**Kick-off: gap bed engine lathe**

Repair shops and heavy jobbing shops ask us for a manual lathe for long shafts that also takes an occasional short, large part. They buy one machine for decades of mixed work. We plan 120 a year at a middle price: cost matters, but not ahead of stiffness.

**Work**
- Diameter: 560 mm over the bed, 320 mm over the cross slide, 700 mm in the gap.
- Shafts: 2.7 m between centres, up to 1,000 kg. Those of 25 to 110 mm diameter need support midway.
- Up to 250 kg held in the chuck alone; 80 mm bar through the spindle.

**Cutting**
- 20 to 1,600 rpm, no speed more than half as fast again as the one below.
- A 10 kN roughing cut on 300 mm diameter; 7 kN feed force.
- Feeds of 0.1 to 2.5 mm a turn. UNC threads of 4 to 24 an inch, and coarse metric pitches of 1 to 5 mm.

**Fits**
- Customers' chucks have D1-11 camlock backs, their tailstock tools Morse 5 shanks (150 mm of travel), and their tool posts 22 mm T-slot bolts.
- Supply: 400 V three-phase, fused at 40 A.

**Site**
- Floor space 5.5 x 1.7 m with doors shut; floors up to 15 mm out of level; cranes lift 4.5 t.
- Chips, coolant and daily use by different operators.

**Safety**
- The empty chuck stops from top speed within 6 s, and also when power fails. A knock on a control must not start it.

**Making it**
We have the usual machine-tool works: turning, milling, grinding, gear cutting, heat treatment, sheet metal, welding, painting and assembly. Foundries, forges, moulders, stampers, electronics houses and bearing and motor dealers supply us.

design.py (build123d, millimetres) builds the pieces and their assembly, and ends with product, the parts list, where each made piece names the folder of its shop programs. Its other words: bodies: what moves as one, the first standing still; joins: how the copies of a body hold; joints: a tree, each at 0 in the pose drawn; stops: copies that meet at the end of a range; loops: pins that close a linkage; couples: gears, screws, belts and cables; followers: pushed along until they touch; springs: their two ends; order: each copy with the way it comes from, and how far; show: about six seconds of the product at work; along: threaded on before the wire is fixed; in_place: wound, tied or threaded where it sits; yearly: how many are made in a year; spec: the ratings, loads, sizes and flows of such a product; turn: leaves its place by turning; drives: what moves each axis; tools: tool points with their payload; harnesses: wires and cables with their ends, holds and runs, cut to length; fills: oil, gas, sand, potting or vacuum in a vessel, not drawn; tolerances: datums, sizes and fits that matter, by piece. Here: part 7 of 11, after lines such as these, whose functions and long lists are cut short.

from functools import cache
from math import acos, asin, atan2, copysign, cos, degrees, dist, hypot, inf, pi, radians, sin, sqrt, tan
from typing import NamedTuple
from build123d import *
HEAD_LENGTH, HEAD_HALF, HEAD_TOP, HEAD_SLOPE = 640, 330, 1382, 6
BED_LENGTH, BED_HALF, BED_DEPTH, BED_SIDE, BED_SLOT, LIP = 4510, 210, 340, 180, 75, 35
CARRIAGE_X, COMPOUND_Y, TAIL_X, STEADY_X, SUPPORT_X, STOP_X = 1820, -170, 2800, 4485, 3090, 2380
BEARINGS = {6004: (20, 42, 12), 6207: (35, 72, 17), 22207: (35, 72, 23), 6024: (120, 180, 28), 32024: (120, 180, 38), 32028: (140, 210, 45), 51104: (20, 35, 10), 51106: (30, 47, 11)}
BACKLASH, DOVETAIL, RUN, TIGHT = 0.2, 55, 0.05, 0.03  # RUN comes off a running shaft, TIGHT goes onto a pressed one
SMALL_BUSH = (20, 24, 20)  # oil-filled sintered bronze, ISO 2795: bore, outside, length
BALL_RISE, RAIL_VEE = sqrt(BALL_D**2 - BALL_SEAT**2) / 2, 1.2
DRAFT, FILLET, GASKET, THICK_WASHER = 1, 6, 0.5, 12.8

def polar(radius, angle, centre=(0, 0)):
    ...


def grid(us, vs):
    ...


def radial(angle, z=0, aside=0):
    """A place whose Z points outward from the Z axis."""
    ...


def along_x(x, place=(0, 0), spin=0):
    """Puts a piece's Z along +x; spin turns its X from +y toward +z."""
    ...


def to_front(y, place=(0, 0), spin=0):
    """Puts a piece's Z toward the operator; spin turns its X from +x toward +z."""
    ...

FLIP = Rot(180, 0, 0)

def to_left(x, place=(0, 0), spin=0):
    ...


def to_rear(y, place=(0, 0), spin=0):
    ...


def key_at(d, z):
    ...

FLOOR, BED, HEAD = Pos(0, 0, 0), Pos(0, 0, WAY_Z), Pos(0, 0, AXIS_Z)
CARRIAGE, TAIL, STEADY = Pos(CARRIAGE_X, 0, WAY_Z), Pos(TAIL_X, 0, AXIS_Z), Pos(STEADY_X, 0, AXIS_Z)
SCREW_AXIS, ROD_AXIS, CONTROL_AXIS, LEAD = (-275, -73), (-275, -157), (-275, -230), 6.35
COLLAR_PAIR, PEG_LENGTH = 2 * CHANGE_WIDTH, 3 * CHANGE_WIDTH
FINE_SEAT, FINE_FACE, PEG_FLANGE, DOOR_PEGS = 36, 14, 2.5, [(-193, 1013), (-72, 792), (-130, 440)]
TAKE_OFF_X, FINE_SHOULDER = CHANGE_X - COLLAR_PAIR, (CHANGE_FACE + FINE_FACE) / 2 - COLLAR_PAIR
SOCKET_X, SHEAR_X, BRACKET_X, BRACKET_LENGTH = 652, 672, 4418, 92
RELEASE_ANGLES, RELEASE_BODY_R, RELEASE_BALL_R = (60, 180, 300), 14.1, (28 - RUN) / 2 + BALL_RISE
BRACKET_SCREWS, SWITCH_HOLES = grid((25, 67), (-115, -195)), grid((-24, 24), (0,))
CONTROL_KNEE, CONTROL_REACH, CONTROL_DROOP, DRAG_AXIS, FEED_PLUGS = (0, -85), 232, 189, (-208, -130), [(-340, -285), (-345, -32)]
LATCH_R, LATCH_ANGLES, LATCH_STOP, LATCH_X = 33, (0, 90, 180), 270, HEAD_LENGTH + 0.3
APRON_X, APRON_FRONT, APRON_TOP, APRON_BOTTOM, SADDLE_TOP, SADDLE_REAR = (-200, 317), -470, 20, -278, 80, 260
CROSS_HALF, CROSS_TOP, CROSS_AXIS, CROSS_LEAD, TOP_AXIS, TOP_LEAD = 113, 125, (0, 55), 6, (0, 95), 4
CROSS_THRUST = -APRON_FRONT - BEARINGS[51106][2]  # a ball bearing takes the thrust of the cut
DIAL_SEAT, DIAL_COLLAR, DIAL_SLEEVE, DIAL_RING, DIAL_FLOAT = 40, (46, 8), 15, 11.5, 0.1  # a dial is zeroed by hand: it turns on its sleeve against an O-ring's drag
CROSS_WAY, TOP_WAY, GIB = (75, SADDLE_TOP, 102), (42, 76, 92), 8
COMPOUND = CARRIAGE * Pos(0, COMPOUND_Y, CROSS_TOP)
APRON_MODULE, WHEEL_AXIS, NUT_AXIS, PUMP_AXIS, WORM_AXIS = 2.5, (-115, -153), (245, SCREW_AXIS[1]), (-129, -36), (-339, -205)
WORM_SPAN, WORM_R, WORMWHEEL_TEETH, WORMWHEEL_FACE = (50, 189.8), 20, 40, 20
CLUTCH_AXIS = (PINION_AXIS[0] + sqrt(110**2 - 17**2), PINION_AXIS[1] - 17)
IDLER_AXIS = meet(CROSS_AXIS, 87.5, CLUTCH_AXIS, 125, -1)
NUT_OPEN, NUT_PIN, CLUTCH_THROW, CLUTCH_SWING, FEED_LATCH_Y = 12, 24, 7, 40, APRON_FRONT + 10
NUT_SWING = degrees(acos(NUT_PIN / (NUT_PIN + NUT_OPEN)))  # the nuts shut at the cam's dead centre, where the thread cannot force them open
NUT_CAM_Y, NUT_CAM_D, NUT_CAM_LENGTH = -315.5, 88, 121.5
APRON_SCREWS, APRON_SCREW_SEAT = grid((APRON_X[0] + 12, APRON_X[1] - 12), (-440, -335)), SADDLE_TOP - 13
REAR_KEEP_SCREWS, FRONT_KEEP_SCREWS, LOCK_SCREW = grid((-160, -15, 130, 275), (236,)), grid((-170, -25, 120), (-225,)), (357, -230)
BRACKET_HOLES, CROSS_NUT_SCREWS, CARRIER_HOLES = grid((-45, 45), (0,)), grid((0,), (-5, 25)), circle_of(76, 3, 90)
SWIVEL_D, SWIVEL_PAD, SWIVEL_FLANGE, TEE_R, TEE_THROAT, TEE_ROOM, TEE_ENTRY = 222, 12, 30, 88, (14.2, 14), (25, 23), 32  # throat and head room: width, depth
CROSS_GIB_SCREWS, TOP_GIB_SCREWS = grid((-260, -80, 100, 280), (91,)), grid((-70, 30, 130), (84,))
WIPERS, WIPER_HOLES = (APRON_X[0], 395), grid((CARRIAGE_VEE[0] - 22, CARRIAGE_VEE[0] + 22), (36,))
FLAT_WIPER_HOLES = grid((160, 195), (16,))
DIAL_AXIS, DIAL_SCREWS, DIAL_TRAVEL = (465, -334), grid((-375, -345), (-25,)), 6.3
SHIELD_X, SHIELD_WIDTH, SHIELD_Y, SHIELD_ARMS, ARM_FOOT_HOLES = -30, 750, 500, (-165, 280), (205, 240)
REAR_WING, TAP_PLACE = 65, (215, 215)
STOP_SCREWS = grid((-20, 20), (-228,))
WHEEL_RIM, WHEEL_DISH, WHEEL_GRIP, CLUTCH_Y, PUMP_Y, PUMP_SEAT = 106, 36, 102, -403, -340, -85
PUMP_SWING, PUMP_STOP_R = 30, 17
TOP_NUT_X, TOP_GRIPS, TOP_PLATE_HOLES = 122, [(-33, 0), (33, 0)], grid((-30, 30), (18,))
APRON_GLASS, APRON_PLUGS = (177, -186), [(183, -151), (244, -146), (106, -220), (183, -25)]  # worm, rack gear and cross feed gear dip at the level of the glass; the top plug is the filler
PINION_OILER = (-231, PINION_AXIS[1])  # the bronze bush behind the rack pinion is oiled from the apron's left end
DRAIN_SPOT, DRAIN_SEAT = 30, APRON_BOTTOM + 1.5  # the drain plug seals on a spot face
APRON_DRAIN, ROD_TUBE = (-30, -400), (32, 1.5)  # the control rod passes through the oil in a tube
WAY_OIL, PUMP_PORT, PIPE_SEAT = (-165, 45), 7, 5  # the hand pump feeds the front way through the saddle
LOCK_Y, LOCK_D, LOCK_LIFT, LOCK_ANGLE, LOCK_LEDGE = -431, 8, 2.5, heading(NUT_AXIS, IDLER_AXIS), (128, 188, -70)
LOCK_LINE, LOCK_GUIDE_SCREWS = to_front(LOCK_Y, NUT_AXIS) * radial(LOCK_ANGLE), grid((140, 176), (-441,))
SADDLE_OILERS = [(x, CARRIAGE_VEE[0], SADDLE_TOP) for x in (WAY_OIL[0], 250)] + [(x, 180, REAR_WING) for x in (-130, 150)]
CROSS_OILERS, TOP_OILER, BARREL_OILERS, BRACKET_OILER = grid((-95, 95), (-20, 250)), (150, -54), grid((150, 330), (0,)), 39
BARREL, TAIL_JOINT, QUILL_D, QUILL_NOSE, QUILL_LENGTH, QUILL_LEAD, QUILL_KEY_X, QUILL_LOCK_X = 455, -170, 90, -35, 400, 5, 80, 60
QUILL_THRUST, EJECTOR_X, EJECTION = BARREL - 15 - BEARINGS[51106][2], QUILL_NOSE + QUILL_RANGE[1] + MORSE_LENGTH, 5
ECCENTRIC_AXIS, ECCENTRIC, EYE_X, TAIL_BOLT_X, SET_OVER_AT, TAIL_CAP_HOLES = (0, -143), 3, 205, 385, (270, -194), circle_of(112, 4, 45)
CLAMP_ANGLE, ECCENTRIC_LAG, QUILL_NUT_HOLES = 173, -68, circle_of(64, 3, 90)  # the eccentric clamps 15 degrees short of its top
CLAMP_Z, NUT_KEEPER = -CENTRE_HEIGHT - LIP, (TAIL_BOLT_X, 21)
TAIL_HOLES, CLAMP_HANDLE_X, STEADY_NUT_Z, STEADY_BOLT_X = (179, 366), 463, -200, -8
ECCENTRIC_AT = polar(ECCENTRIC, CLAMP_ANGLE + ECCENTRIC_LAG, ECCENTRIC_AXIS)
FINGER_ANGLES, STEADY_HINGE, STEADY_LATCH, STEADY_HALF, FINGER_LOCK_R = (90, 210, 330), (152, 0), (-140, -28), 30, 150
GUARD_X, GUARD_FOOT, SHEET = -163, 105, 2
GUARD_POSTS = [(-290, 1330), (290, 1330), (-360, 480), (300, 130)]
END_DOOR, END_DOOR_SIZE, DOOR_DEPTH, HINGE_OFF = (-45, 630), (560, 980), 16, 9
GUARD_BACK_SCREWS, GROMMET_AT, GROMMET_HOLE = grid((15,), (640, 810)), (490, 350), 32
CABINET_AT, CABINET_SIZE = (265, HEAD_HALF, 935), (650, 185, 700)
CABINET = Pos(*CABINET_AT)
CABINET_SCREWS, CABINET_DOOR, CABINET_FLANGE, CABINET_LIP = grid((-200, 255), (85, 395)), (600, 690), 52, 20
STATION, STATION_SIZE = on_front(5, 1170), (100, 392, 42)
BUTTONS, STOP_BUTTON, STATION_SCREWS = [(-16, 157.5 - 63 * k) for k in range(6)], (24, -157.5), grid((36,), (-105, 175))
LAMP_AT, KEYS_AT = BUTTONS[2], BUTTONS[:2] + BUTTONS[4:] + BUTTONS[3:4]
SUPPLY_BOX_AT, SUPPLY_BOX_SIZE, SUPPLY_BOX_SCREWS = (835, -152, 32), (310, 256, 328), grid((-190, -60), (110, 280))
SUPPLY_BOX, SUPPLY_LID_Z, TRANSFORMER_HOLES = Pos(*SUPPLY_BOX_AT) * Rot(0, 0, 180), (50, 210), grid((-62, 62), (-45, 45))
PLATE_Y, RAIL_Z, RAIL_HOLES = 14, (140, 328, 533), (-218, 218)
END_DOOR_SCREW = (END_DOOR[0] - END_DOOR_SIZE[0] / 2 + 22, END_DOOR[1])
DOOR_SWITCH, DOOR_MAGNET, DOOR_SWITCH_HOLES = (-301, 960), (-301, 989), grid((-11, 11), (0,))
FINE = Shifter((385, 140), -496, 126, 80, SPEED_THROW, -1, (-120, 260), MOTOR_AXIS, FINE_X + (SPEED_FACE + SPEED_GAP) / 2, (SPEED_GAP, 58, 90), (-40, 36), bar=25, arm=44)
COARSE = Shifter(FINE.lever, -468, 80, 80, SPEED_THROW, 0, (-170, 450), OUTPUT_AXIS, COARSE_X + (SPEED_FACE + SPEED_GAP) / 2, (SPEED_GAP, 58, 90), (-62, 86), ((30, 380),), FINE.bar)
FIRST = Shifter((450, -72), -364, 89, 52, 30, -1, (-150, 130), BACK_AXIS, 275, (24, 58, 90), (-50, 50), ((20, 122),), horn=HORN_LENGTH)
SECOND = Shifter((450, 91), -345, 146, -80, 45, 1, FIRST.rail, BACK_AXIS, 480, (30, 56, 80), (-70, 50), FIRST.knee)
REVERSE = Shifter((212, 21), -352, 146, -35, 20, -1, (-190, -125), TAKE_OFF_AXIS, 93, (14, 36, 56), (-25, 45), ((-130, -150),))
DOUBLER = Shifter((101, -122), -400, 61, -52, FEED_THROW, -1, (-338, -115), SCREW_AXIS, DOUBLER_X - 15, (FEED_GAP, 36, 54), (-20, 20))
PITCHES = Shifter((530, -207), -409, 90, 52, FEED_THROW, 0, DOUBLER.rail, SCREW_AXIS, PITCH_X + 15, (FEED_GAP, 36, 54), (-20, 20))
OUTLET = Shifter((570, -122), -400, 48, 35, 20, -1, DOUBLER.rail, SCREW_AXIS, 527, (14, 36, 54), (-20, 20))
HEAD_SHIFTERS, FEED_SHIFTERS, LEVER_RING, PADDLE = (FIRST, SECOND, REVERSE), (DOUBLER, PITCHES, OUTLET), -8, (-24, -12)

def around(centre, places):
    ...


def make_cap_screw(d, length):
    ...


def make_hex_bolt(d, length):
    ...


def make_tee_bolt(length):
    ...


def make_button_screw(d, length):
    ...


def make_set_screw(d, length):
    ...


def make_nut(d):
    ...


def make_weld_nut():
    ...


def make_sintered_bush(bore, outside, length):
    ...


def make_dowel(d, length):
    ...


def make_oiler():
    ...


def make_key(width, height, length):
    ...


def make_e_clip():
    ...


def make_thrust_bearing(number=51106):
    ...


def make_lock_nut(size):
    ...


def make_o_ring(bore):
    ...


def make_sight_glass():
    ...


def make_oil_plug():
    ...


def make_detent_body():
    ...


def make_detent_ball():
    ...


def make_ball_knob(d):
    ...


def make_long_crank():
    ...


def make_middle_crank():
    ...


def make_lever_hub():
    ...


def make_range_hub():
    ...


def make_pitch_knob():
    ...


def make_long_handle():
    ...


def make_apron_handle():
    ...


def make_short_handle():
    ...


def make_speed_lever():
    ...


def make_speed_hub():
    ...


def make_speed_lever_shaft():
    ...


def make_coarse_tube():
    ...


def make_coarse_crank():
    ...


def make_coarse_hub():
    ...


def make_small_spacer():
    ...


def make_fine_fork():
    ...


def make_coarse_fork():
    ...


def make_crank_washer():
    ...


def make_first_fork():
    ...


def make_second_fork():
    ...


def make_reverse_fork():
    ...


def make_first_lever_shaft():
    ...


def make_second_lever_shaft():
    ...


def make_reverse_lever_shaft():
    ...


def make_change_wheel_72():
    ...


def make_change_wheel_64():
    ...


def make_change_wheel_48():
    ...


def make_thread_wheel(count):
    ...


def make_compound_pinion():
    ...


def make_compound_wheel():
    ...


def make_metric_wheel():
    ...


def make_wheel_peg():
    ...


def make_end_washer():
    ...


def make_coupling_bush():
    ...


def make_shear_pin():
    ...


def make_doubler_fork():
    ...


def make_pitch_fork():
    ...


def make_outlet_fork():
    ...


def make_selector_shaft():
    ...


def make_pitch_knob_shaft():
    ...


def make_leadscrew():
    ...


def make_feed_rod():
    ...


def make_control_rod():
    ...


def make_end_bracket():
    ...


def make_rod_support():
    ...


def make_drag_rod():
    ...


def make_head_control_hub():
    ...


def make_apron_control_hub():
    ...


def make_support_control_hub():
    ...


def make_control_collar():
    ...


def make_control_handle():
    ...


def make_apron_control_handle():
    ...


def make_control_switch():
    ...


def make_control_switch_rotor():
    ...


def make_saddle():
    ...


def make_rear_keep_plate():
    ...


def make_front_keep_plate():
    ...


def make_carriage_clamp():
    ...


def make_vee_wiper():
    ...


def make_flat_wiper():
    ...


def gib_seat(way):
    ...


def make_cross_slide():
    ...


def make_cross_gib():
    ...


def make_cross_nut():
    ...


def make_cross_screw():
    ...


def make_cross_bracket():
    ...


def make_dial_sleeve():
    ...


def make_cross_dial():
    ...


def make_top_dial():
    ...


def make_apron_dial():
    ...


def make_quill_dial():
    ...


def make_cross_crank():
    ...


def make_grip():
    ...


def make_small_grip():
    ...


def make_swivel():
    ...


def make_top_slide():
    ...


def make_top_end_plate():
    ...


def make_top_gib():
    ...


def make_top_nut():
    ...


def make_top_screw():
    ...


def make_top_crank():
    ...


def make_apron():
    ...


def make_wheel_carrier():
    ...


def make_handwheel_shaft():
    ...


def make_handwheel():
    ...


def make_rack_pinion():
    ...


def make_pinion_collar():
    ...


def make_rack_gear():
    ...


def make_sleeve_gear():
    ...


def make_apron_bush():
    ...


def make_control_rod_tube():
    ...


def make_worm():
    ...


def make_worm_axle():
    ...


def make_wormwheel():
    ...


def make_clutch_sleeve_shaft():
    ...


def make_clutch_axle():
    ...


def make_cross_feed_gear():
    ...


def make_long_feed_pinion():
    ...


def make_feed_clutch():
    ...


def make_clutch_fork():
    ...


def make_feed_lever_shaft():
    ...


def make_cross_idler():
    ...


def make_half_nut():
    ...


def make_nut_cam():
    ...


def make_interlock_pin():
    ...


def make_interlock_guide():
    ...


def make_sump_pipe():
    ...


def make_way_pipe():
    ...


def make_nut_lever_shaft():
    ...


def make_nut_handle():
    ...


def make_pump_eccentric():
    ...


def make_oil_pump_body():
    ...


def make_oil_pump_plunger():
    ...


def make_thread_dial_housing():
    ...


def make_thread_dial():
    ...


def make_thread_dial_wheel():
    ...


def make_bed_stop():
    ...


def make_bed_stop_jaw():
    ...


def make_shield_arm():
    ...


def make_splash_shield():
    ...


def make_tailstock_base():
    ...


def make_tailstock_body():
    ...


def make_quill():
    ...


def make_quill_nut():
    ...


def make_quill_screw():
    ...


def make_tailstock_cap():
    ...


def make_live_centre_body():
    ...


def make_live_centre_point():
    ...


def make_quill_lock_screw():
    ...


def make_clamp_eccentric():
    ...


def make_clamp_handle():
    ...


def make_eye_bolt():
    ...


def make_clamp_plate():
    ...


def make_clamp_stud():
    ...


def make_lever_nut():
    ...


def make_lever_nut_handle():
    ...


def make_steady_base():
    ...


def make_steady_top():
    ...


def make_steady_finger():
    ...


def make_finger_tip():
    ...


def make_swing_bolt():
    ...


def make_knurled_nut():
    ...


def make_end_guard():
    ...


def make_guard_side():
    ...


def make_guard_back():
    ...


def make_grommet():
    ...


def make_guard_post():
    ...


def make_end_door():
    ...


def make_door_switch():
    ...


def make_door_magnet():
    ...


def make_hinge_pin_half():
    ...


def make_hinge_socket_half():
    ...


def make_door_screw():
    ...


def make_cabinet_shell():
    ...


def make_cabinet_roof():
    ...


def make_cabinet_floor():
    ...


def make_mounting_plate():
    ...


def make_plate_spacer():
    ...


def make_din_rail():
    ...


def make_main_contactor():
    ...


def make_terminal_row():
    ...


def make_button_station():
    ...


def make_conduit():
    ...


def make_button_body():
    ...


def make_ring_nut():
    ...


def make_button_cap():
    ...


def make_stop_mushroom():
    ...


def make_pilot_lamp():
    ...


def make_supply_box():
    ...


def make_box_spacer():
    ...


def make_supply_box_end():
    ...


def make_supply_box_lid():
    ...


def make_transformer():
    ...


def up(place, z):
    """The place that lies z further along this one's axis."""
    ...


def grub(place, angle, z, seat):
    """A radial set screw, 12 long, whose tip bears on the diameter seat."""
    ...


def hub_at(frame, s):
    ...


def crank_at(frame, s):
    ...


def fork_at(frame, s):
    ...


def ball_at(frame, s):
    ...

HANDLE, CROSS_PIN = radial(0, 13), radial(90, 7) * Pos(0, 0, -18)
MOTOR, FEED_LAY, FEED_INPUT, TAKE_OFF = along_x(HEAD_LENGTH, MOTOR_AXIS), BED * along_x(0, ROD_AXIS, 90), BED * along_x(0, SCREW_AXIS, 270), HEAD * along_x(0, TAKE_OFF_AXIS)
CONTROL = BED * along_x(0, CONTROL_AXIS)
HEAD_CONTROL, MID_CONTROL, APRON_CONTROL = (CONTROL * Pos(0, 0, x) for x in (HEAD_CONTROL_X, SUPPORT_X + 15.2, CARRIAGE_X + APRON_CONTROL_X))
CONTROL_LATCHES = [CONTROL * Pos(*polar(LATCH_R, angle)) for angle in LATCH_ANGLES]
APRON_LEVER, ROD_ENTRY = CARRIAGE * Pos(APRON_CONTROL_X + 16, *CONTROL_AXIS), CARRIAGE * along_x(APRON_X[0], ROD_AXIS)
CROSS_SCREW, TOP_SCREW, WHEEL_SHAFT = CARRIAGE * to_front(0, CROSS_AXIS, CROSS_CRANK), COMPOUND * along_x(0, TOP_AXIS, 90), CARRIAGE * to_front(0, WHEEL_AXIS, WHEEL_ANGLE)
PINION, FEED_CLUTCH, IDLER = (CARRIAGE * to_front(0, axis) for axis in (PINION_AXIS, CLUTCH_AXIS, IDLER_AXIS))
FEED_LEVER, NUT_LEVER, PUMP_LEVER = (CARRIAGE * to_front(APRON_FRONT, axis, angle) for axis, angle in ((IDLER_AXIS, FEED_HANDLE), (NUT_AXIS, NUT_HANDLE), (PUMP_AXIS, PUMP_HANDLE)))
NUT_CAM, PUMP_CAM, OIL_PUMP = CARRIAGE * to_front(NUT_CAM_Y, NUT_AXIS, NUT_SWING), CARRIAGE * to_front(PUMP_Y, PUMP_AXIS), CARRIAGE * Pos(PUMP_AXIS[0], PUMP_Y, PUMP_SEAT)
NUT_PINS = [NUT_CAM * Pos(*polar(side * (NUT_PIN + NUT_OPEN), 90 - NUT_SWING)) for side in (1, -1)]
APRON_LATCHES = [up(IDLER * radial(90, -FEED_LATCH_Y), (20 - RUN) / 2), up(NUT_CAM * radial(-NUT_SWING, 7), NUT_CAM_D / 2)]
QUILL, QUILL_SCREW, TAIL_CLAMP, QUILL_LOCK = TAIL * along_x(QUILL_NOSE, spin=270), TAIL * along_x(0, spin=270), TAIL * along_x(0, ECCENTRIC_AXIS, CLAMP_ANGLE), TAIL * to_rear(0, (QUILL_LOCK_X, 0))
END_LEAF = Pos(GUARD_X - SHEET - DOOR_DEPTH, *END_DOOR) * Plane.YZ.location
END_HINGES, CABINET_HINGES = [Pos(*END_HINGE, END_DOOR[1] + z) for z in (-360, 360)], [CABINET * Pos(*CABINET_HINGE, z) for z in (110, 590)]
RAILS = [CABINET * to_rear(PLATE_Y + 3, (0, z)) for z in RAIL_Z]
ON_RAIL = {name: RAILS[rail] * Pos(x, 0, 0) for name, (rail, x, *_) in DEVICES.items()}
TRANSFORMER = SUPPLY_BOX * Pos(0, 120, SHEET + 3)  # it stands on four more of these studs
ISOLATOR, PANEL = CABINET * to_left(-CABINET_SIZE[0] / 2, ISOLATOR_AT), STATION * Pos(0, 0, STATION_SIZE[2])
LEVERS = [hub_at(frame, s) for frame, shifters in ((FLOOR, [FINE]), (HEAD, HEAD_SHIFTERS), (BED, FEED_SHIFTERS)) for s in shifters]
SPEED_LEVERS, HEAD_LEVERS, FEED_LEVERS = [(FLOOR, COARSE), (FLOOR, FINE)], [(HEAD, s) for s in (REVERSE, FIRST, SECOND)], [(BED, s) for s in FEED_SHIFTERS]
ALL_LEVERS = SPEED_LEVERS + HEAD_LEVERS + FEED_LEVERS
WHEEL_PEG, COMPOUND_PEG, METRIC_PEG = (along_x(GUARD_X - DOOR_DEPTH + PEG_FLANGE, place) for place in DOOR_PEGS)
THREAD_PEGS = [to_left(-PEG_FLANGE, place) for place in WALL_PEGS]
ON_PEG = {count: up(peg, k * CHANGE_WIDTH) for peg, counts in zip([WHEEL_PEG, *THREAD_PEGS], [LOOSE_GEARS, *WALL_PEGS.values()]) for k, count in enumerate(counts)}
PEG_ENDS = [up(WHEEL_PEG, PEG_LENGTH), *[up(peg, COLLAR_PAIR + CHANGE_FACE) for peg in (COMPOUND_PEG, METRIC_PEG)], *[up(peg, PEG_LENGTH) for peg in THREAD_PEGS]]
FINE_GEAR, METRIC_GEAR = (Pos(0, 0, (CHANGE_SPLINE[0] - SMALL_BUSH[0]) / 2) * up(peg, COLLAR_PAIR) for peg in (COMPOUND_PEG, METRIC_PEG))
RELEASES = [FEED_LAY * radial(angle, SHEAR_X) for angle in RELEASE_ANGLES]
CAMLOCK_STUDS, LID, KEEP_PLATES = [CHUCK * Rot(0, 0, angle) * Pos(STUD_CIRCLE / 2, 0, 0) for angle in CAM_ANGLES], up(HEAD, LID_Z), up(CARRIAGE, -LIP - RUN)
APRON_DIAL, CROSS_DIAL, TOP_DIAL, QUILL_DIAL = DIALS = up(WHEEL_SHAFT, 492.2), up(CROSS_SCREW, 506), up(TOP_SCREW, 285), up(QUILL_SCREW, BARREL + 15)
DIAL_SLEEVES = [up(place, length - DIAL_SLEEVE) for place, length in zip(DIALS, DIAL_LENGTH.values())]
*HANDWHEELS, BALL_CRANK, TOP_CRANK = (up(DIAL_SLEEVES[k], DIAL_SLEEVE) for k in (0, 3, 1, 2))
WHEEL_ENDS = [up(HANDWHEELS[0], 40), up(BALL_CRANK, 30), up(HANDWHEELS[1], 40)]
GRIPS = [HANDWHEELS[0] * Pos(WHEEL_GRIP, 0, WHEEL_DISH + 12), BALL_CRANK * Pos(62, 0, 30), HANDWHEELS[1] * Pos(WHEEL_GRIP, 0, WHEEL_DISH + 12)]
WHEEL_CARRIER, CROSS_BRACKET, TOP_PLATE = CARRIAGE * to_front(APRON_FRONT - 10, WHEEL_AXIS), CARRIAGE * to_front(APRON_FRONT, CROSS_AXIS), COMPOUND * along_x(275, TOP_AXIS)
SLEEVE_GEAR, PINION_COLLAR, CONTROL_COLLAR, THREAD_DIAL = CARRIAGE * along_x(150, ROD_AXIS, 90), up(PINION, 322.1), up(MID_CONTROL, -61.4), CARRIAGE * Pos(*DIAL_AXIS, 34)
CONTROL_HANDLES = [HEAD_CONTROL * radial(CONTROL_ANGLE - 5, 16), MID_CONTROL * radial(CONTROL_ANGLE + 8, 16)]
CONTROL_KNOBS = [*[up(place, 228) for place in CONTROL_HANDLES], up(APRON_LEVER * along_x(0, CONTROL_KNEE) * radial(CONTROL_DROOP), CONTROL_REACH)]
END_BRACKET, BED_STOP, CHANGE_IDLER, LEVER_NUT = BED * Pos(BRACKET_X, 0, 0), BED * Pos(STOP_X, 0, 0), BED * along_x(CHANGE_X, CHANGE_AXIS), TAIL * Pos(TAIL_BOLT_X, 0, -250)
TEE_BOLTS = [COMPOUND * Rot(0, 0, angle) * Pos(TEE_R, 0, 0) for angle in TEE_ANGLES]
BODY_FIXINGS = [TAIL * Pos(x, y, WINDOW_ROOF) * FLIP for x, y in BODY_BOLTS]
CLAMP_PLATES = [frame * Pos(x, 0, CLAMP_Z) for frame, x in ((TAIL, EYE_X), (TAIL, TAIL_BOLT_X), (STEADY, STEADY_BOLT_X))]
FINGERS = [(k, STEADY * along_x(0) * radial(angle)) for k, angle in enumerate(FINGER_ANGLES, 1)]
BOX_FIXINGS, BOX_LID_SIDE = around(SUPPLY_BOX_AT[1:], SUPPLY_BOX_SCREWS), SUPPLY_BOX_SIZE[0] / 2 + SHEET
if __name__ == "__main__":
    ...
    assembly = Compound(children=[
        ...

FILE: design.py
        fork_at(FLOOR, COARSE) * make_coarse_fork(),  # Coarse fork-1
        fork_at(FLOOR, FINE) * make_fine_fork(),  # Fine fork-1
        fork_at(HEAD, REVERSE) * make_reverse_fork(),  # Reverse fork-1
        fork_at(HEAD, FIRST) * make_first_fork(),  # First fork-1
        fork_at(HEAD, SECOND) * make_second_fork(),  # Second fork-1
        fork_at(BED, DOUBLER) * make_doubler_fork(),  # Doubler fork-1
        fork_at(BED, PITCHES) * make_pitch_fork(),  # Pitch fork-1
        fork_at(BED, OUTLET) * make_outlet_fork(),  # Outlet fork-1
        *[fork_at(frame, s) * to_front(-s.bar / 2 - 0.3) * make_detent_body() for frame, s in ALL_LEVERS],  # Detent body
        *[ball_at(frame, s) * make_detent_ball() for frame, s in ALL_LEVERS],  # Detent ball
        crank_at(FLOOR, COARSE) * make_coarse_crank(),  # Coarse crank-1
        grub(crank_at(FLOOR, COARSE), 90, 7, 24) * make_set_screw(8, 12),  # Set screw M8x12-5
        *[crank_at(frame, s) * make_long_crank() for frame, s in ((FLOOR, FINE), (HEAD, SECOND))],  # Long crank
        *[crank_at(frame, s) * make_middle_crank() for frame, s in ((HEAD, FIRST), (BED, DOUBLER), (BED, PITCHES), (HEAD, REVERSE), (BED, OUTLET))],  # Middle crank
        *[crank_at(frame, s) * Pos(abs(s.crank), 0, -10) * make_dowel(10, 24) for frame, s in ALL_LEVERS],  # Dowel 10x24
        *[crank_at(frame, s) * CROSS_PIN * make_dowel(6, 36) for frame, s in ALL_LEVERS[1:]],  # Dowel 6x36
        up(crank_at(FLOOR, FINE), 14) * make_small_spacer(),  # Small spacer-3
        *[up(crank_at(frame, s), 14) * make_crank_washer() for frame, s in HEAD_LEVERS],  # Crank washer
        hub_at(FLOOR, COARSE) * make_coarse_tube(),  # Coarse tube-1
        hub_at(FLOOR, FINE) * make_speed_lever_shaft(),  # Speed lever shaft-1
        hub_at(HEAD, REVERSE) * make_reverse_lever_shaft(),  # Reverse lever shaft-1
        hub_at(HEAD, FIRST) * make_first_lever_shaft(),  # First lever shaft-1
        hub_at(HEAD, SECOND) * make_second_lever_shaft(),  # Second lever shaft-1
        hub_at(BED, DOUBLER) * make_selector_shaft(),  # Selector shaft-1
        hub_at(BED, PITCHES) * make_pitch_knob_shaft(),  # Pitch knob shaft-1
        hub_at(BED, OUTLET) * make_selector_shaft(),  # Selector shaft-2
        up(hub_at(FLOOR, COARSE), LEVER_RING) * make_o_ring(28),  # O-ring 28x2-1
        *[up(place, LEVER_RING) * make_o_ring(16) for place in LEVERS],  # O-ring 16x2
        hub_at(FLOOR, COARSE) * make_coarse_hub(),  # Coarse hub-1
        hub_at(FLOOR, FINE) * make_speed_hub(),  # Speed hub-1
        hub_at(HEAD, FIRST) * make_range_hub(),  # Range hub-1
        *[hub_at(frame, s) * make_lever_hub() for frame, s in ((HEAD, SECOND), (HEAD, REVERSE), (BED, DOUBLER), (BED, OUTLET))],  # Lever hub
        hub_at(BED, PITCHES) * make_pitch_knob(),  # Pitch knob-1
        up(hub_at(BED, PITCHES) * HANDLE, -18) * make_dowel(6, 36),  # Dowel 6x36-8
        hub_at(FLOOR, FINE) * HANDLE * make_speed_lever(),  # Speed lever-1
        up(hub_at(FLOOR, COARSE) * HANDLE, 20) * make_short_handle(),  # Short handle-1
        *[hub_at(frame, s) * HANDLE * make_short_handle() for frame, s in ((HEAD, FIRST), (BED, DOUBLER), (BED, OUTLET))],  # Short handle
        *[hub_at(HEAD, s) * HANDLE * make_long_handle() for s in (SECOND, REVERSE)],  # Long handle
        # leadscrew, feed rod and control rod
        FEED_INPUT * make_leadscrew(),  # Leadscrew-1
        FEED_LAY * make_feed_rod(),  # Feed rod-1
        CONTROL * make_control_rod(),  # Control rod-1
        FEED_INPUT * radial(90, SHEAR_X) * make_shear_pin(),  # Shear pin-1
        *[up(place, RELEASE_BODY_R) * make_detent_body() for place in RELEASES],  # Detent body
        *[up(place, RELEASE_BALL_R) * make_detent_ball() for place in RELEASES],  # Detent ball
        END_BRACKET * make_end_bracket(),  # End bracket-1
        *[END_BRACKET * to_front(-BED_SIDE - 62, place) * make_cap_screw(12, 80) for place in BRACKET_SCREWS],  # Cap screw M12x80
        *[up(FEED_INPUT, BRACKET_X + x) * make_thrust_bearing() for x in (0, 67)],  # Thrust bearing
        up(FEED_INPUT, BRACKET_X + 78) * make_lock_nut(6),  # Lock nut KMFE6-1
        BED * Pos(SUPPORT_X, 0, 0) * make_rod_support(),  # Rod support-1
        BED * along_x(SUPPORT_X, DRAG_AXIS) * make_drag_rod(),  # Drag rod-1
        HEAD_CONTROL * make_head_control_hub(),  # Head control hub-1
        *[up(place, LATCH_X) * make_detent_body() for place in CONTROL_LATCHES],  # Detent body
        *[up(place, HEAD_LENGTH + BALL_RISE) * make_detent_ball() for place in CONTROL_LATCHES],  # Detent ball
        CONTROL * Pos(*polar(LATCH_R, LATCH_STOP), HEAD_LENGTH - 14) * make_dowel(10, 24),  # Dowel 10x24-21
        APRON_CONTROL * make_apron_control_hub(),  # Apron control hub-1
        MID_CONTROL * make_support_control_hub(),  # Support control hub-1
        *[grub(hub, 0, 16, seat) * make_set_screw(8, 12) for hub, seat in ((HEAD_CONTROL, 20), (APRON_CONTROL, 21), (MID_CONTROL, 21))],  # Set screw M8x12
        CONTROL_COLLAR * make_control_collar(),  # Control collar-1
        grub(CONTROL_COLLAR, 120, 16, 40 - RUN) * make_set_screw(8, 12),  # Set screw M8x12-9
        *[place * make_control_handle() for place in CONTROL_HANDLES],  # Control handle
        CONTROL_KNOBS[2] * FLIP * make_apron_control_handle(),  # Apron control handle-1
        *[place * make_ball_knob(32) for place in CONTROL_KNOBS],  # Ball knob 32
        BED_STOP * make_bed_stop(),  # Bed stop-1
        BED_STOP * make_bed_stop_jaw(),  # Bed stop jaw-1
        *[BED_STOP * Pos(x, y, 1) * make_cap_screw(10, 55) for x, y in STOP_SCREWS],  # Cap screw M10x55
        # saddle and slides
        CARRIAGE * make_saddle(),  # Saddle-1
        KEEP_PLATES * make_rear_keep_plate(),  # Rear keep plate-1
        *[KEEP_PLATES * Pos(x, y, -15) * FLIP * make_cap_screw(10, 30) for x, y in REAR_KEEP_SCREWS],  # Cap screw M10x30
        KEEP_PLATES * make_front_keep_plate(),  # Front keep plate-1
        *[KEEP_PLATES * Pos(x, y, -12) * FLIP * make_cap_screw(8, 25) for x, y in FRONT_KEEP_SCREWS],  # Cap screw M8x25
        CARRIAGE * Pos(*LOCK_SCREW) * make_carriage_clamp(),  # Carriage clamp-1
        CARRIAGE * Pos(*LOCK_SCREW, 70) * make_hex_bolt(16, 80),  # Hex bolt M16x80-1
        *[CARRIAGE * Pos(x, 0, 0) * make_vee_wiper() for x in (WIPERS[0] - 6, WIPERS[1])],  # Vee wiper
        *[CARRIAGE * Pos(x, 0, 0) * make_flat_wiper() for x in (APRON_X[0] - 6, APRON_X[1])],  # Flat wiper
        *[CARRIAGE * to_left(WIPERS[0] - 6, place) * make_cap_screw(6, 16) for place in WIPER_HOLES + FLAT_WIPER_HOLES],  # Cap screw M6x16
        *[CARRIAGE * along_x(WIPERS[1] + 6, place) * make_cap_screw(6, 16) for place in WIPER_HOLES],  # Cap screw M6x16
        *[CARRIAGE * along_x(APRON_X[1] + 6, place) * make_cap_screw(6, 16) for place in FLAT_WIPER_HOLES],  # Cap screw M6x16
        CARRIAGE * to_front(APRON_FRONT, WAY_OIL) * make_set_screw(8, 12),  # Set screw M8x12-10
        CARRIAGE * make_cross_slide(),  # Cross slide-1
        CARRIAGE * make_cross_gib(),  # Cross gib-1
        *[CARRIAGE * along_x(gib_seat(CROSS_WAY) + 30, place) * make_set_screw(8, 30) for place in CROSS_GIB_SCREWS],  # Set screw M8x30
        CARRIAGE * make_cross_nut(),  # Cross nut-1
        *[CARRIAGE * Pos(x, y, CROSS_TOP - 11) * make_cap_screw(10, 30) for x, y in CROSS_NUT_SCREWS],  # Cap screw M10x30
        CROSS_SCREW * make_cross_screw(),  # Cross screw-1
        up(CROSS_SCREW, CROSS_THRUST) * make_thrust_bearing(),  # Thrust bearing-3
        CROSS_BRACKET * make_cross_bracket(),  # Cross bracket-1
        *[CROSS_BRACKET * Pos(x, y, 14) * make_cap_screw(10, 30) for x, y in BRACKET_HOLES],  # Cap screw M10x30
        COMPOUND * make_swivel(),  # Swivel-1
        *[up(place, SWIVEL_PAD - TEE_THROAT[1]) * make_tee_bolt(50) for place in TEE_BOLTS],  # Tee bolt M12x50
        COMPOUND * make_top_slide(),  # Top slide-1
        COMPOUND * make_top_gib(),  # Top gib-1
        *[COMPOUND * to_rear(gib_seat(TOP_WAY) + 12, place) * make_set_screw(8, 12) for place in TOP_GIB_SCREWS],  # Set screw M8x12
        COMPOUND * Pos(TOP_NUT_X, 0, 0) * make_top_nut(),  # Top nut-1
        COMPOUND * Pos(TOP_NUT_X, 0, 43) * FLIP * make_cap_screw(10, 30),  # Cap screw M10x30-12
        TOP_SCREW * make_top_screw(),  # Top screw-1
        TOP_PLATE * make_top_end_plate(),  # Top end plate-1
        *[TOP_PLATE * Pos(x, y, 4) * make_cap_screw(6, 16) for x, y in TOP_PLATE_HOLES],  # Cap screw M6x16
        CARRIAGE * Pos(SHIELD_X, SHIELD_Y + SHEET, REAR_WING) * make_splash_shield(),  # Splash shield-1
        *[CARRIAGE * Pos(x, 0, REAR_WING) * make_shield_arm() for x in SHIELD_ARMS],  # Shield arm
        *[CARRIAGE * Pos(x, y, REAR_WING + 8) * make_cap_screw(10, 30) for x, y in grid(SHIELD_ARMS, ARM_FOOT_HOLES)],  # Cap screw M10x30
        # apron
        CARRIAGE * make_apron(),  # Apron-1
        *[CARRIAGE * Pos(x, y, APRON_SCREW_SEAT) * make_cap_screw(12, 80) for x, y in APRON_SCREWS],  # Cap screw M12x80
        CARRIAGE * to_front(APRON_FRONT, APRON_GLASS) * make_sight_glass(),  # Sight glass-5
        *[CARRIAGE * to_front(APRON_FRONT, place) * make_oil_plug() for place in APRON_PLUGS],  # Oil plug
        CARRIAGE * Pos(*APRON_DRAIN, DRAIN_SEAT) * FLIP * make_oil_plug(),  # Oil plug-11
        SLEEVE_GEAR * make_sleeve_gear(),  # Sleeve gear-1
        SLEEVE_GEAR * Pos(12.3, 0, 16) * make_key(8, 7, 22),  # Key 8x7x22-1
        *[place * make_apron_bush() for place in (up(SLEEVE_GEAR, 13.8) * FLIP, up(APRON_CONTROL, 32.2), ROD_ENTRY)],  # Apron bush
        CARRIAGE * along_x(0, CONTROL_AXIS) * make_control_rod_tube(),  # Control rod tube-1
        CARRIAGE * along_x(CLUTCH_AXIS[0], WORM_AXIS, 90) * make_worm(),  # Worm-1
        *[CARRIAGE * along_x(x, WORM_AXIS) * make_sintered_bush(*SMALL_BUSH) for x in (WORM_SPAN[0], WORM_SPAN[1] - SMALL_BUSH[2])],  # Bush 20x24x20
        CARRIAGE * along_x(0, WORM_AXIS) * make_worm_axle(),  # Worm axle-1
        FEED_CLUTCH * make_clutch_axle(),  # Clutch axle-1
        FEED_CLUTCH * make_clutch_sleeve_shaft(),  # Clutch sleeve shaft-1
        up(FEED_CLUTCH, -WORM_AXIS[0]) * make_wormwheel(),  # Wormwheel-1
        FEED_CLUTCH * key_at(25, 326) * make_key(8, 7, 22),  # Key 8x7x22-2
        up(FEED_CLUTCH, -CLUTCH_Y) * make_feed_clutch(),  # Feed clutch-1

        FEED_CLUTCH * make_long_feed_pinion(),  # Long feed pinion-1
        FEED_CLUTCH * make_cross_feed_gear(),  # Cross feed gear-1
        IDLER * make_cross_idler(),  # Cross idler-1
        up(IDLER, -CLUTCH_Y) * make_clutch_fork(),  # Clutch fork-1
        FEED_LEVER * make_feed_lever_shaft(),  # Feed lever shaft-1
        up(IDLER * radial(90, -CLUTCH_Y), -9.5) * make_dowel(6, 36),  # Dowel 6x36-9
        CARRIAGE * to_front(-303.6, IDLER_AXIS, 270) * make_e_clip(),  # E-clip 12-19
        PINION * make_rack_pinion(),  # Rack pinion-1
        up(PINION, 222) * FLIP * make_coupling_bush(),  # Coupling bush-3
        up(PINION, 420) * make_rack_gear(),  # Rack gear-1
        PINION_COLLAR * make_pinion_collar(),  # Pinion collar-1
        grub(PINION_COLLAR, 90, 7, 26) * make_set_screw(8, 12),  # Set screw M8x12-14
        WHEEL_SHAFT * make_handwheel_shaft(),  # Handwheel shaft-1
        WHEEL_CARRIER * make_wheel_carrier(),  # Wheel carrier-1
        *[WHEEL_CARRIER * Pos(x, y, 3.5) * make_cap_screw(8, 16) for x, y in CARRIER_HOLES],  # Cap screw M8x16
        up(CARRIAGE * Pos(NUT_AXIS[0], *SCREW_AXIS), -NUT_OPEN) * Rot(0, 180, 0) * make_half_nut(),  # Half nut-1
        up(CARRIAGE * Pos(NUT_AXIS[0], *SCREW_AXIS), NUT_OPEN) * make_half_nut(),  # Half nut-2
        NUT_CAM * make_nut_cam(),  # Nut cam-1
        *[up(place, -14.5) * make_dowel(10, 24) for place in NUT_PINS],  # Dowel 10x24
        up(NUT_CAM * radial(90 - NUT_SWING, 25), -18) * make_dowel(6, 36),  # Dowel 6x36-10
        up(NUT_CAM, NUT_CAM_LENGTH) * make_crank_washer(),  # Crank washer-4
        NUT_LEVER * make_nut_lever_shaft(),  # Nut lever shaft-1
        NUT_LEVER * HANDLE * make_nut_handle(),  # Nut handle-1
        *[up(place, 0.2) * make_detent_body() for place in APRON_LATCHES],  # Detent body
        *[up(place, BALL_RISE) * make_detent_ball() for place in APRON_LATCHES],  # Detent ball
        *[place * make_lever_hub() for place in (FEED_LEVER, NUT_LEVER)],  # Lever hub
        *[place * HANDLE * make_apron_handle() for place in (FEED_LEVER, PUMP_LEVER)],  # Apron handle
        CARRIAGE * make_interlock_guide(),  # Interlock guide-1
        CARRIAGE * LOCK_LINE * make_interlock_pin(),  # Interlock pin-1
        *[CARRIAGE * Pos(x, y, LOCK_LEDGE[2] + 30) * make_cap_screw(6, 45) for x, y in LOCK_GUIDE_SCREWS],  # Cap screw M6x45
        OIL_PUMP * make_oil_pump_body(),  # Oil pump body-1
        OIL_PUMP * make_oil_pump_plunger(),  # Oil pump plunger-1
        CARRIAGE * make_sump_pipe(),  # Sump pipe-1
        CARRIAGE * make_way_pipe(),  # Way pipe-1
        PUMP_CAM * make_pump_eccentric(),  # Pump eccentric-1
        up(PUMP_CAM * radial(90, 14), -18) * make_dowel(6, 36),  # Dowel 6x36-11
        PUMP_LEVER * make_nut_lever_shaft(),  # Nut lever shaft-2
        PUMP_LEVER * make_lever_hub(),  # Lever hub-7
        PUMP_LEVER * Pos(-PUMP_STOP_R, 0, -30) * make_dowel(6, 36),  # Dowel 6x36-12
        CARRIAGE * Pos(APRON_X[1], 0, 0) * make_thread_dial_housing(),  # Thread dial housing-1
        *[CARRIAGE * along_x(APRON_X[1] + 14, place) * make_cap_screw(10, 30) for place in DIAL_SCREWS],  # Cap screw M10x30
        THREAD_DIAL * make_thread_dial(),  # Thread dial-1
        CARRIAGE * Pos(*DIAL_AXIS, SCREW_AXIS[1]) * make_thread_dial_wheel(),  # Thread dial wheel-1
        # tailstock
        TAIL * make_tailstock_base(),  # Tailstock base-1
        TAIL * make_tailstock_body(),  # Tailstock body-1
        *[place * make_hex_bolt(16, 40) for place in BODY_FIXINGS],  # Hex bolt M16x40
        *[TAIL * place * make_set_screw(16, 60) for place in (to_front(-90, SET_OVER_AT), to_rear(90, SET_OVER_AT))],  # Set screw M16x60
        QUILL * make_quill(),  # Quill-1
        up(QUILL, QUILL_LENGTH) * make_quill_nut(),  # Quill nut-1
        *[QUILL * Pos(x, y, QUILL_LENGTH + 3.5) * make_cap_screw(8, 25) for x, y in QUILL_NUT_HOLES],  # Cap screw M8x25
        QUILL_SCREW * make_quill_screw(),  # Quill screw-1
        up(QUILL_SCREW, QUILL_THRUST) * make_thrust_bearing(),  # Thrust bearing-4
        TAIL * along_x(BARREL) * make_tailstock_cap(),  # Tailstock cap-1
        *[TAIL * along_x(BARREL + 6, place) * make_cap_screw(8, 25) for place in TAIL_CAP_HOLES],  # Cap screw M8x25
        QUILL_LOCK * make_quill_lock_screw(),  # Quill lock screw-1
        QUILL_LOCK * radial(0, 103) * make_short_handle(),  # Short handle-5
        QUILL * make_live_centre_body(),  # Live centre body-1
        QUILL * make_live_centre_point(),  # Live centre point-1
        TAIL * Pos(QUILL_KEY_X, 0, -QUILL_D / 2 - 11.5) * FLIP * make_set_screw(10, 16),  # Set screw M10x16-1
        TAIL_CLAMP * make_clamp_eccentric(),  # Clamp eccentric-1
        TAIL * to_front(-42.5, (TAIL_HOLES[1], ECCENTRIC_AXIS[1])) * make_set_screw(8, 30),  # Set screw M8x30-5
        TAIL_CLAMP * radial(0, CLAMP_HANDLE_X) * make_clamp_handle(),  # Clamp handle-1
        up(TAIL_CLAMP * radial(0, CLAMP_HANDLE_X), 72) * make_ball_knob(50),  # Ball knob 50-1
        TAIL * Pos(EYE_X, 0, ECCENTRIC_AT[1]) * make_eye_bolt(),  # Eye bolt-1
        *[place * make_nut(20) for plate in CLAMP_PLATES for place in (up(plate, 8), up(plate, -25) * FLIP)],  # Nut M20
        *[place * make_clamp_plate() for place in CLAMP_PLATES],  # Clamp plate
        CLAMP_PLATES[1] * make_clamp_stud(),  # Clamp stud-1
        LEVER_NUT * make_lever_nut(),  # Lever nut-1
        up(LEVER_NUT, 36) * make_lever_nut_handle(),  # Lever nut handle-1
        TAIL * Pos(*NUT_KEEPER, TAIL_JOINT - 1.8) * make_set_screw(8, 30),  # Set screw M8x30-6
        # steady
        STEADY * make_steady_base(),  # Steady base-1
        STEADY * make_steady_top(),  # Steady top-1
        STEADY * along_x(-STEADY_HALF, STEADY_HINGE) * make_dowel(12, 60),  # Dowel 12x60-3
        STEADY * along_x(-STEADY_HALF, STEADY_LATCH) * make_dowel(12, 60),  # Dowel 12x60-4
        STEADY * Pos(0, *STEADY_LATCH) * make_swing_bolt(),  # Swing bolt-1
        STEADY * Pos(0, STEADY_LATCH[0], 22) * make_knurled_nut(),  # Knurled nut-1
        *[place * make_steady_finger() for _, place in FINGERS],  # Steady finger
        *[place * make_finger_tip() for _, place in FINGERS],  # Finger tip
        *[STEADY * along_x(STEADY_HALF + 1, polar(FINGER_LOCK_R, angle)) * make_set_screw(10, 16) for angle in FINGER_ANGLES],  # Set screw M10x16
        up(CLAMP_PLATES[2], 6) * make_clamp_stud(),  # Clamp stud-2
        STEADY * Pos(STEADY_BOLT_X, 0, STEADY_NUT_Z) * make_crank_washer(),  # Crank washer-5
        STEADY * Pos(STEADY_BOLT_X, 0, STEADY_NUT_Z + THICK_WASHER) * make_nut(20),  # Nut M20-7
        # dials, handwheels and oilers of carriage and tailstock
        APRON_DIAL * make_apron_dial(),  # Apron dial-1
        CROSS_DIAL * make_cross_dial(),  # Cross dial-1
        TOP_DIAL * make_top_dial(),  # Top dial-1
        QUILL_DIAL * make_quill_dial(),  # Quill dial-1
        *[place * make_dial_sleeve() for place in DIAL_SLEEVES],  # Dial sleeve
        *[up(place * radial(180, DIAL_COLLAR[1] / 2), (20 - RUN) / 2 + 12) * make_set_screw(6, 12) for place in DIAL_SLEEVES],  # Set screw M6x12
        *[up(place, DIAL_RING) * make_o_ring(36) for place in DIAL_SLEEVES],  # O-ring 36x2
        *[place * make_thrust_bearing(51104) for place in (TOP_DIAL, CROSS_DIAL, QUILL_DIAL)],  # Small thrust bearing
        up(CROSS_DIAL, BEARINGS[51104][2]) * make_crank_washer(),  # Crank washer-6
        *[place * make_handwheel() for place in HANDWHEELS],  # Handwheel
        BALL_CRANK * make_cross_crank(),  # Cross crank-1
        *[shaft * key_at(20, z) * make_key(6, 6, 18) for shaft, z in ((WHEEL_SHAFT, 530), (CROSS_SCREW, 548), (QUILL_SCREW, 502))],  # Key 6x6x18
        *[place * make_end_washer() for place in WHEEL_ENDS],  # End washer
        *[up(place, 4) * make_cap_screw(8, 16) for place in WHEEL_ENDS],  # Cap screw M8x16
        *[place * make_grip() for place in GRIPS],  # Grip
        TOP_CRANK * make_top_crank(),  # Top crank-1
        TOP_CRANK * CROSS_PIN * make_dowel(6, 36),  # Dowel 6x36-13
        *[TOP_CRANK * Pos(x, y, 14) * make_small_grip() for x, y in TOP_GRIPS],  # Small grip
        *[CARRIAGE * Pos(*place) * make_oiler() for place in SADDLE_OILERS],  # Oiler
        *[CARRIAGE * Pos(x, y, CROSS_TOP) * make_oiler() for x, y in CROSS_OILERS],  # Oiler
        COMPOUND * Pos(*TOP_OILER, 131) * make_oiler(),  # Oiler-9
        *[TAIL * Pos(x, y, 66) * make_oiler() for x, y in BARREL_OILERS],  # Oiler
        *[END_BRACKET * to_front(-316, (BRACKET_OILER, z)) * make_oiler() for _, z in (SCREW_AXIS, ROD_AXIS, CONTROL_AXIS)],  # Oiler
        CARRIAGE * to_left(APRON_X[0], PINION_OILER) * make_oiler(),  # Oiler-15
        # end guard
        *[to_left(0, place) * make_guard_post() for place in GUARD_POSTS],  # Guard post
        Pos(GUARD_X, 0, 0) * make_end_guard(),  # End guard-1
        Pos(GUARD_X, 0, 0) * make_guard_side(),  # Guard side-1
        FLOOR * make_guard_back(),  # Guard back-1
        *[to_rear(BED_SIDE + SHEET, place) * make_cap_screw(8, 16) for place in GUARD_BACK_SCREWS],  # Cap screw M8x16
        along_x(0, GROMMET_AT) * make_grommet(),  # Grommet-1
        *[to_left(GUARD_X - SHEET, place) * make_cap_screw(8, 16) for place in GUARD_POSTS],  # Cap screw M8x16
        END_LEAF * make_end_door(),  # End door-1
        WHEEL_PEG * make_wheel_peg(),  # Wheel peg-1
        ON_PEG[72] * make_change_wheel_72(),  # Change wheel 72-1
        ON_PEG[64] * make_change_wheel_64(),  # Change wheel 64-1
        ON_PEG[48] * make_change_wheel_48(),  # Change wheel 48-1
        COMPOUND_PEG * make_wheel_peg(),  # Wheel peg-2
        FINE_GEAR * make_compound_pinion(),  # Compound pinion-1
        up(FINE_GEAR, FINE_SHOULDER - FINE_FACE) * make_compound_wheel(),  # Compound wheel-1
        METRIC_PEG * make_wheel_peg(),  # Wheel peg-3
        *[to_left(GUARD_X - SHEET - DOOR_DEPTH, place) * make_nut(12) for place in DOOR_PEGS],  # Nut M12
        METRIC_GEAR * make_compound_pinion(),  # Compound pinion-2
        up(METRIC_GEAR, FINE_SHOULDER - FINE_FACE) * make_metric_wheel(),  # Metric wheel 127-1
        *[up(place, z) * make_sintered_bush(*SMALL_BUSH) for place in (FINE_GEAR, METRIC_GEAR) for z in (-COLLAR_PAIR, 0)],  # Bush 20x24x20
        *[place * make_wheel_peg() for place in THREAD_PEGS],  # Wheel peg
        ON_PEG[92] * make_thread_wheel(92),  # Change wheel 92-1
        ON_PEG[88] * make_thread_wheel(88),  # Change wheel 88-1
        ON_PEG[84] * make_thread_wheel(84),  # Change wheel 84-1
        ON_PEG[80] * make_thread_wheel(80),  # Change wheel 80-1
        ON_PEG[78] * make_thread_wheel(78),  # Change wheel 78-1
        ON_PEG[76] * make_thread_wheel(76),  # Change wheel 76-1
        *[place * make_end_washer() for place in PEG_ENDS],  # End washer
        *[up(place, 4) * make_cap_screw(8, 16) for place in PEG_ENDS],  # Cap screw M8x16
        *[place * make_hinge_pin_half() for place in END_HINGES],  # Hinge pin half
        *[place * Rot(0, 0, -90) * make_hinge_socket_half() for place in END_HINGES],  # Hinge socket half
        along_x(GUARD_X, END_DOOR_SCREW) * make_weld_nut(),  # Weld nut-1
        to_left(GUARD_X - SHEET - DOOR_DEPTH, END_DOOR_SCREW) * make_door_screw(),  # Door screw-1
        to_left(GUARD_X - SHEET, DOOR_SWITCH) * make_door_switch(),  # Door switch-1
        *[along_x(GUARD_X, place) * make_button_screw(4, 8) for place in around(DOOR_SWITCH, DOOR_SWITCH_HOLES)],  # Button screw M4x8
        along_x(GUARD_X - DOOR_DEPTH, DOOR_MAGNET) * make_door_magnet(),  # Door magnet-1
        *[to_left(GUARD_X - SHEET - DOOR_DEPTH, place) * make_button_screw(4, 8) for place in around(DOOR_MAGNET, DOOR_SWITCH_HOLES)],  # Button screw M4x8
        # switches and transformer box
        CONTROL * FLIP * make_control_switch(),  # Control switch-1
        CONTROL * FLIP * make_control_switch_rotor(),  # Control switch rotor-1
        *[CONTROL * FLIP * Pos(x, y, 6) * make_cap_screw(6, 16) for x, y in SWITCH_HOLES],  # Cap screw M6x16
        STATION * make_button_station(),  # Button station-1
        *[PANEL * Pos(x, y, -7) * make_cap_screw(6, 45) for x, y in STATION_SCREWS],  # Cap screw M6x45
        STATION * make_conduit(),  # Conduit-1
        PANEL * Pos(*LAMP_AT) * make_pilot_lamp(),  # Pilot lamp-1
        *[PANEL * Pos(*place) * make_button_body() for place in KEYS_AT],  # Button body
        *[PANEL * Pos(*place) * make_button_cap() for place in KEYS_AT],  # Button cap
        PANEL * Pos(*STOP_BUTTON) * make_button_body(),  # Stop body-1
        PANEL * Pos(*STOP_BUTTON) * make_stop_mushroom(),  # Stop mushroom-1
        *[PANEL * Pos(*place, -11) * make_ring_nut() for place in [*BUTTONS, STOP_BUTTON]],  # Ring nut
        SUPPLY_BOX * make_supply_box(),  # Supply box-1
        SUPPLY_BOX * make_supply_box_end(),  # Supply box end-1
        up(SUPPLY_BOX, SUPPLY_BOX_SIZE[2] - SHEET) * make_supply_box_end(),  # Supply box end-2
        *[along_x(HEAD_LENGTH, place) * make_box_spacer() for place in BOX_FIXINGS],  # Box spacer
        *[along_x(SUPPLY_BOX_AT[0] - SUPPLY_BOX_SIZE[0] / 2 + SHEET, place) * make_cap_screw(10, 55) for place in BOX_FIXINGS],  # Cap screw M10x55
        TRANSFORMER * make_transformer(),  # Transformer-1
        *[TRANSFORMER * Pos(x, y, 3) * make_nut(6) for x, y in TRANSFORMER_HOLES],  # Nut M6
        SUPPLY_BOX * to_front(SUPPLY_BOX_SIZE[1] + 4, (0, SUPPLY_BOX_SIZE[2] / 2)) * make_supply_box_lid(),  # Supply box lid-1
        *[SUPPLY_BOX * along_x(BOX_LID_SIDE, (SUPPLY_BOX_SIZE[1] - 10, z)) * make_button_screw(4, 8) for z in SUPPLY_LID_Z],  # Button screw M4x8
        *[SUPPLY_BOX * to_left(-BOX_LID_SIDE, (SUPPLY_BOX_SIZE[1] - 10, z)) * make_button_screw(4, 8) for z in SUPPLY_LID_Z],  # Button screw M4x8
        # cabinet and cable ways
        CABINET * make_cabinet_shell(),  # Cabinet shell-1
        CABINET * make_cabinet_floor(),  # Cabinet floor-1
        up(CABINET, CABINET_SIZE[2] - SHEET) * make_cabinet_roof(),  # Cabinet roof-1
        *[CABINET * to_rear(SHEET, place) * make_plate_spacer() for place in CABINET_SCREWS],  # Plate spacer
        CABINET * Pos(0, PLATE_Y, 0) * make_mounting_plate(),  # Mounting plate-1
        *[CABINET * to_rear(PLATE_Y + 3, place) * make_cap_screw(10, 30) for place in CABINET_SCREWS],  # Cap screw M10x30
        *[place * make_din_rail() for place in RAILS],  # Din rail
        *[place * Pos(x, 0, 1) * make_button_screw(4, 8) for place in RAILS for x in RAIL_HOLES],  # Button screw M4x8
        RAILS[0] * make_terminal_row(),  # Terminal row-1
        *[ON_RAIL[f"Main contactor-{k}"] * make_main_contactor() for k in (1, 2)],  # Main contactor
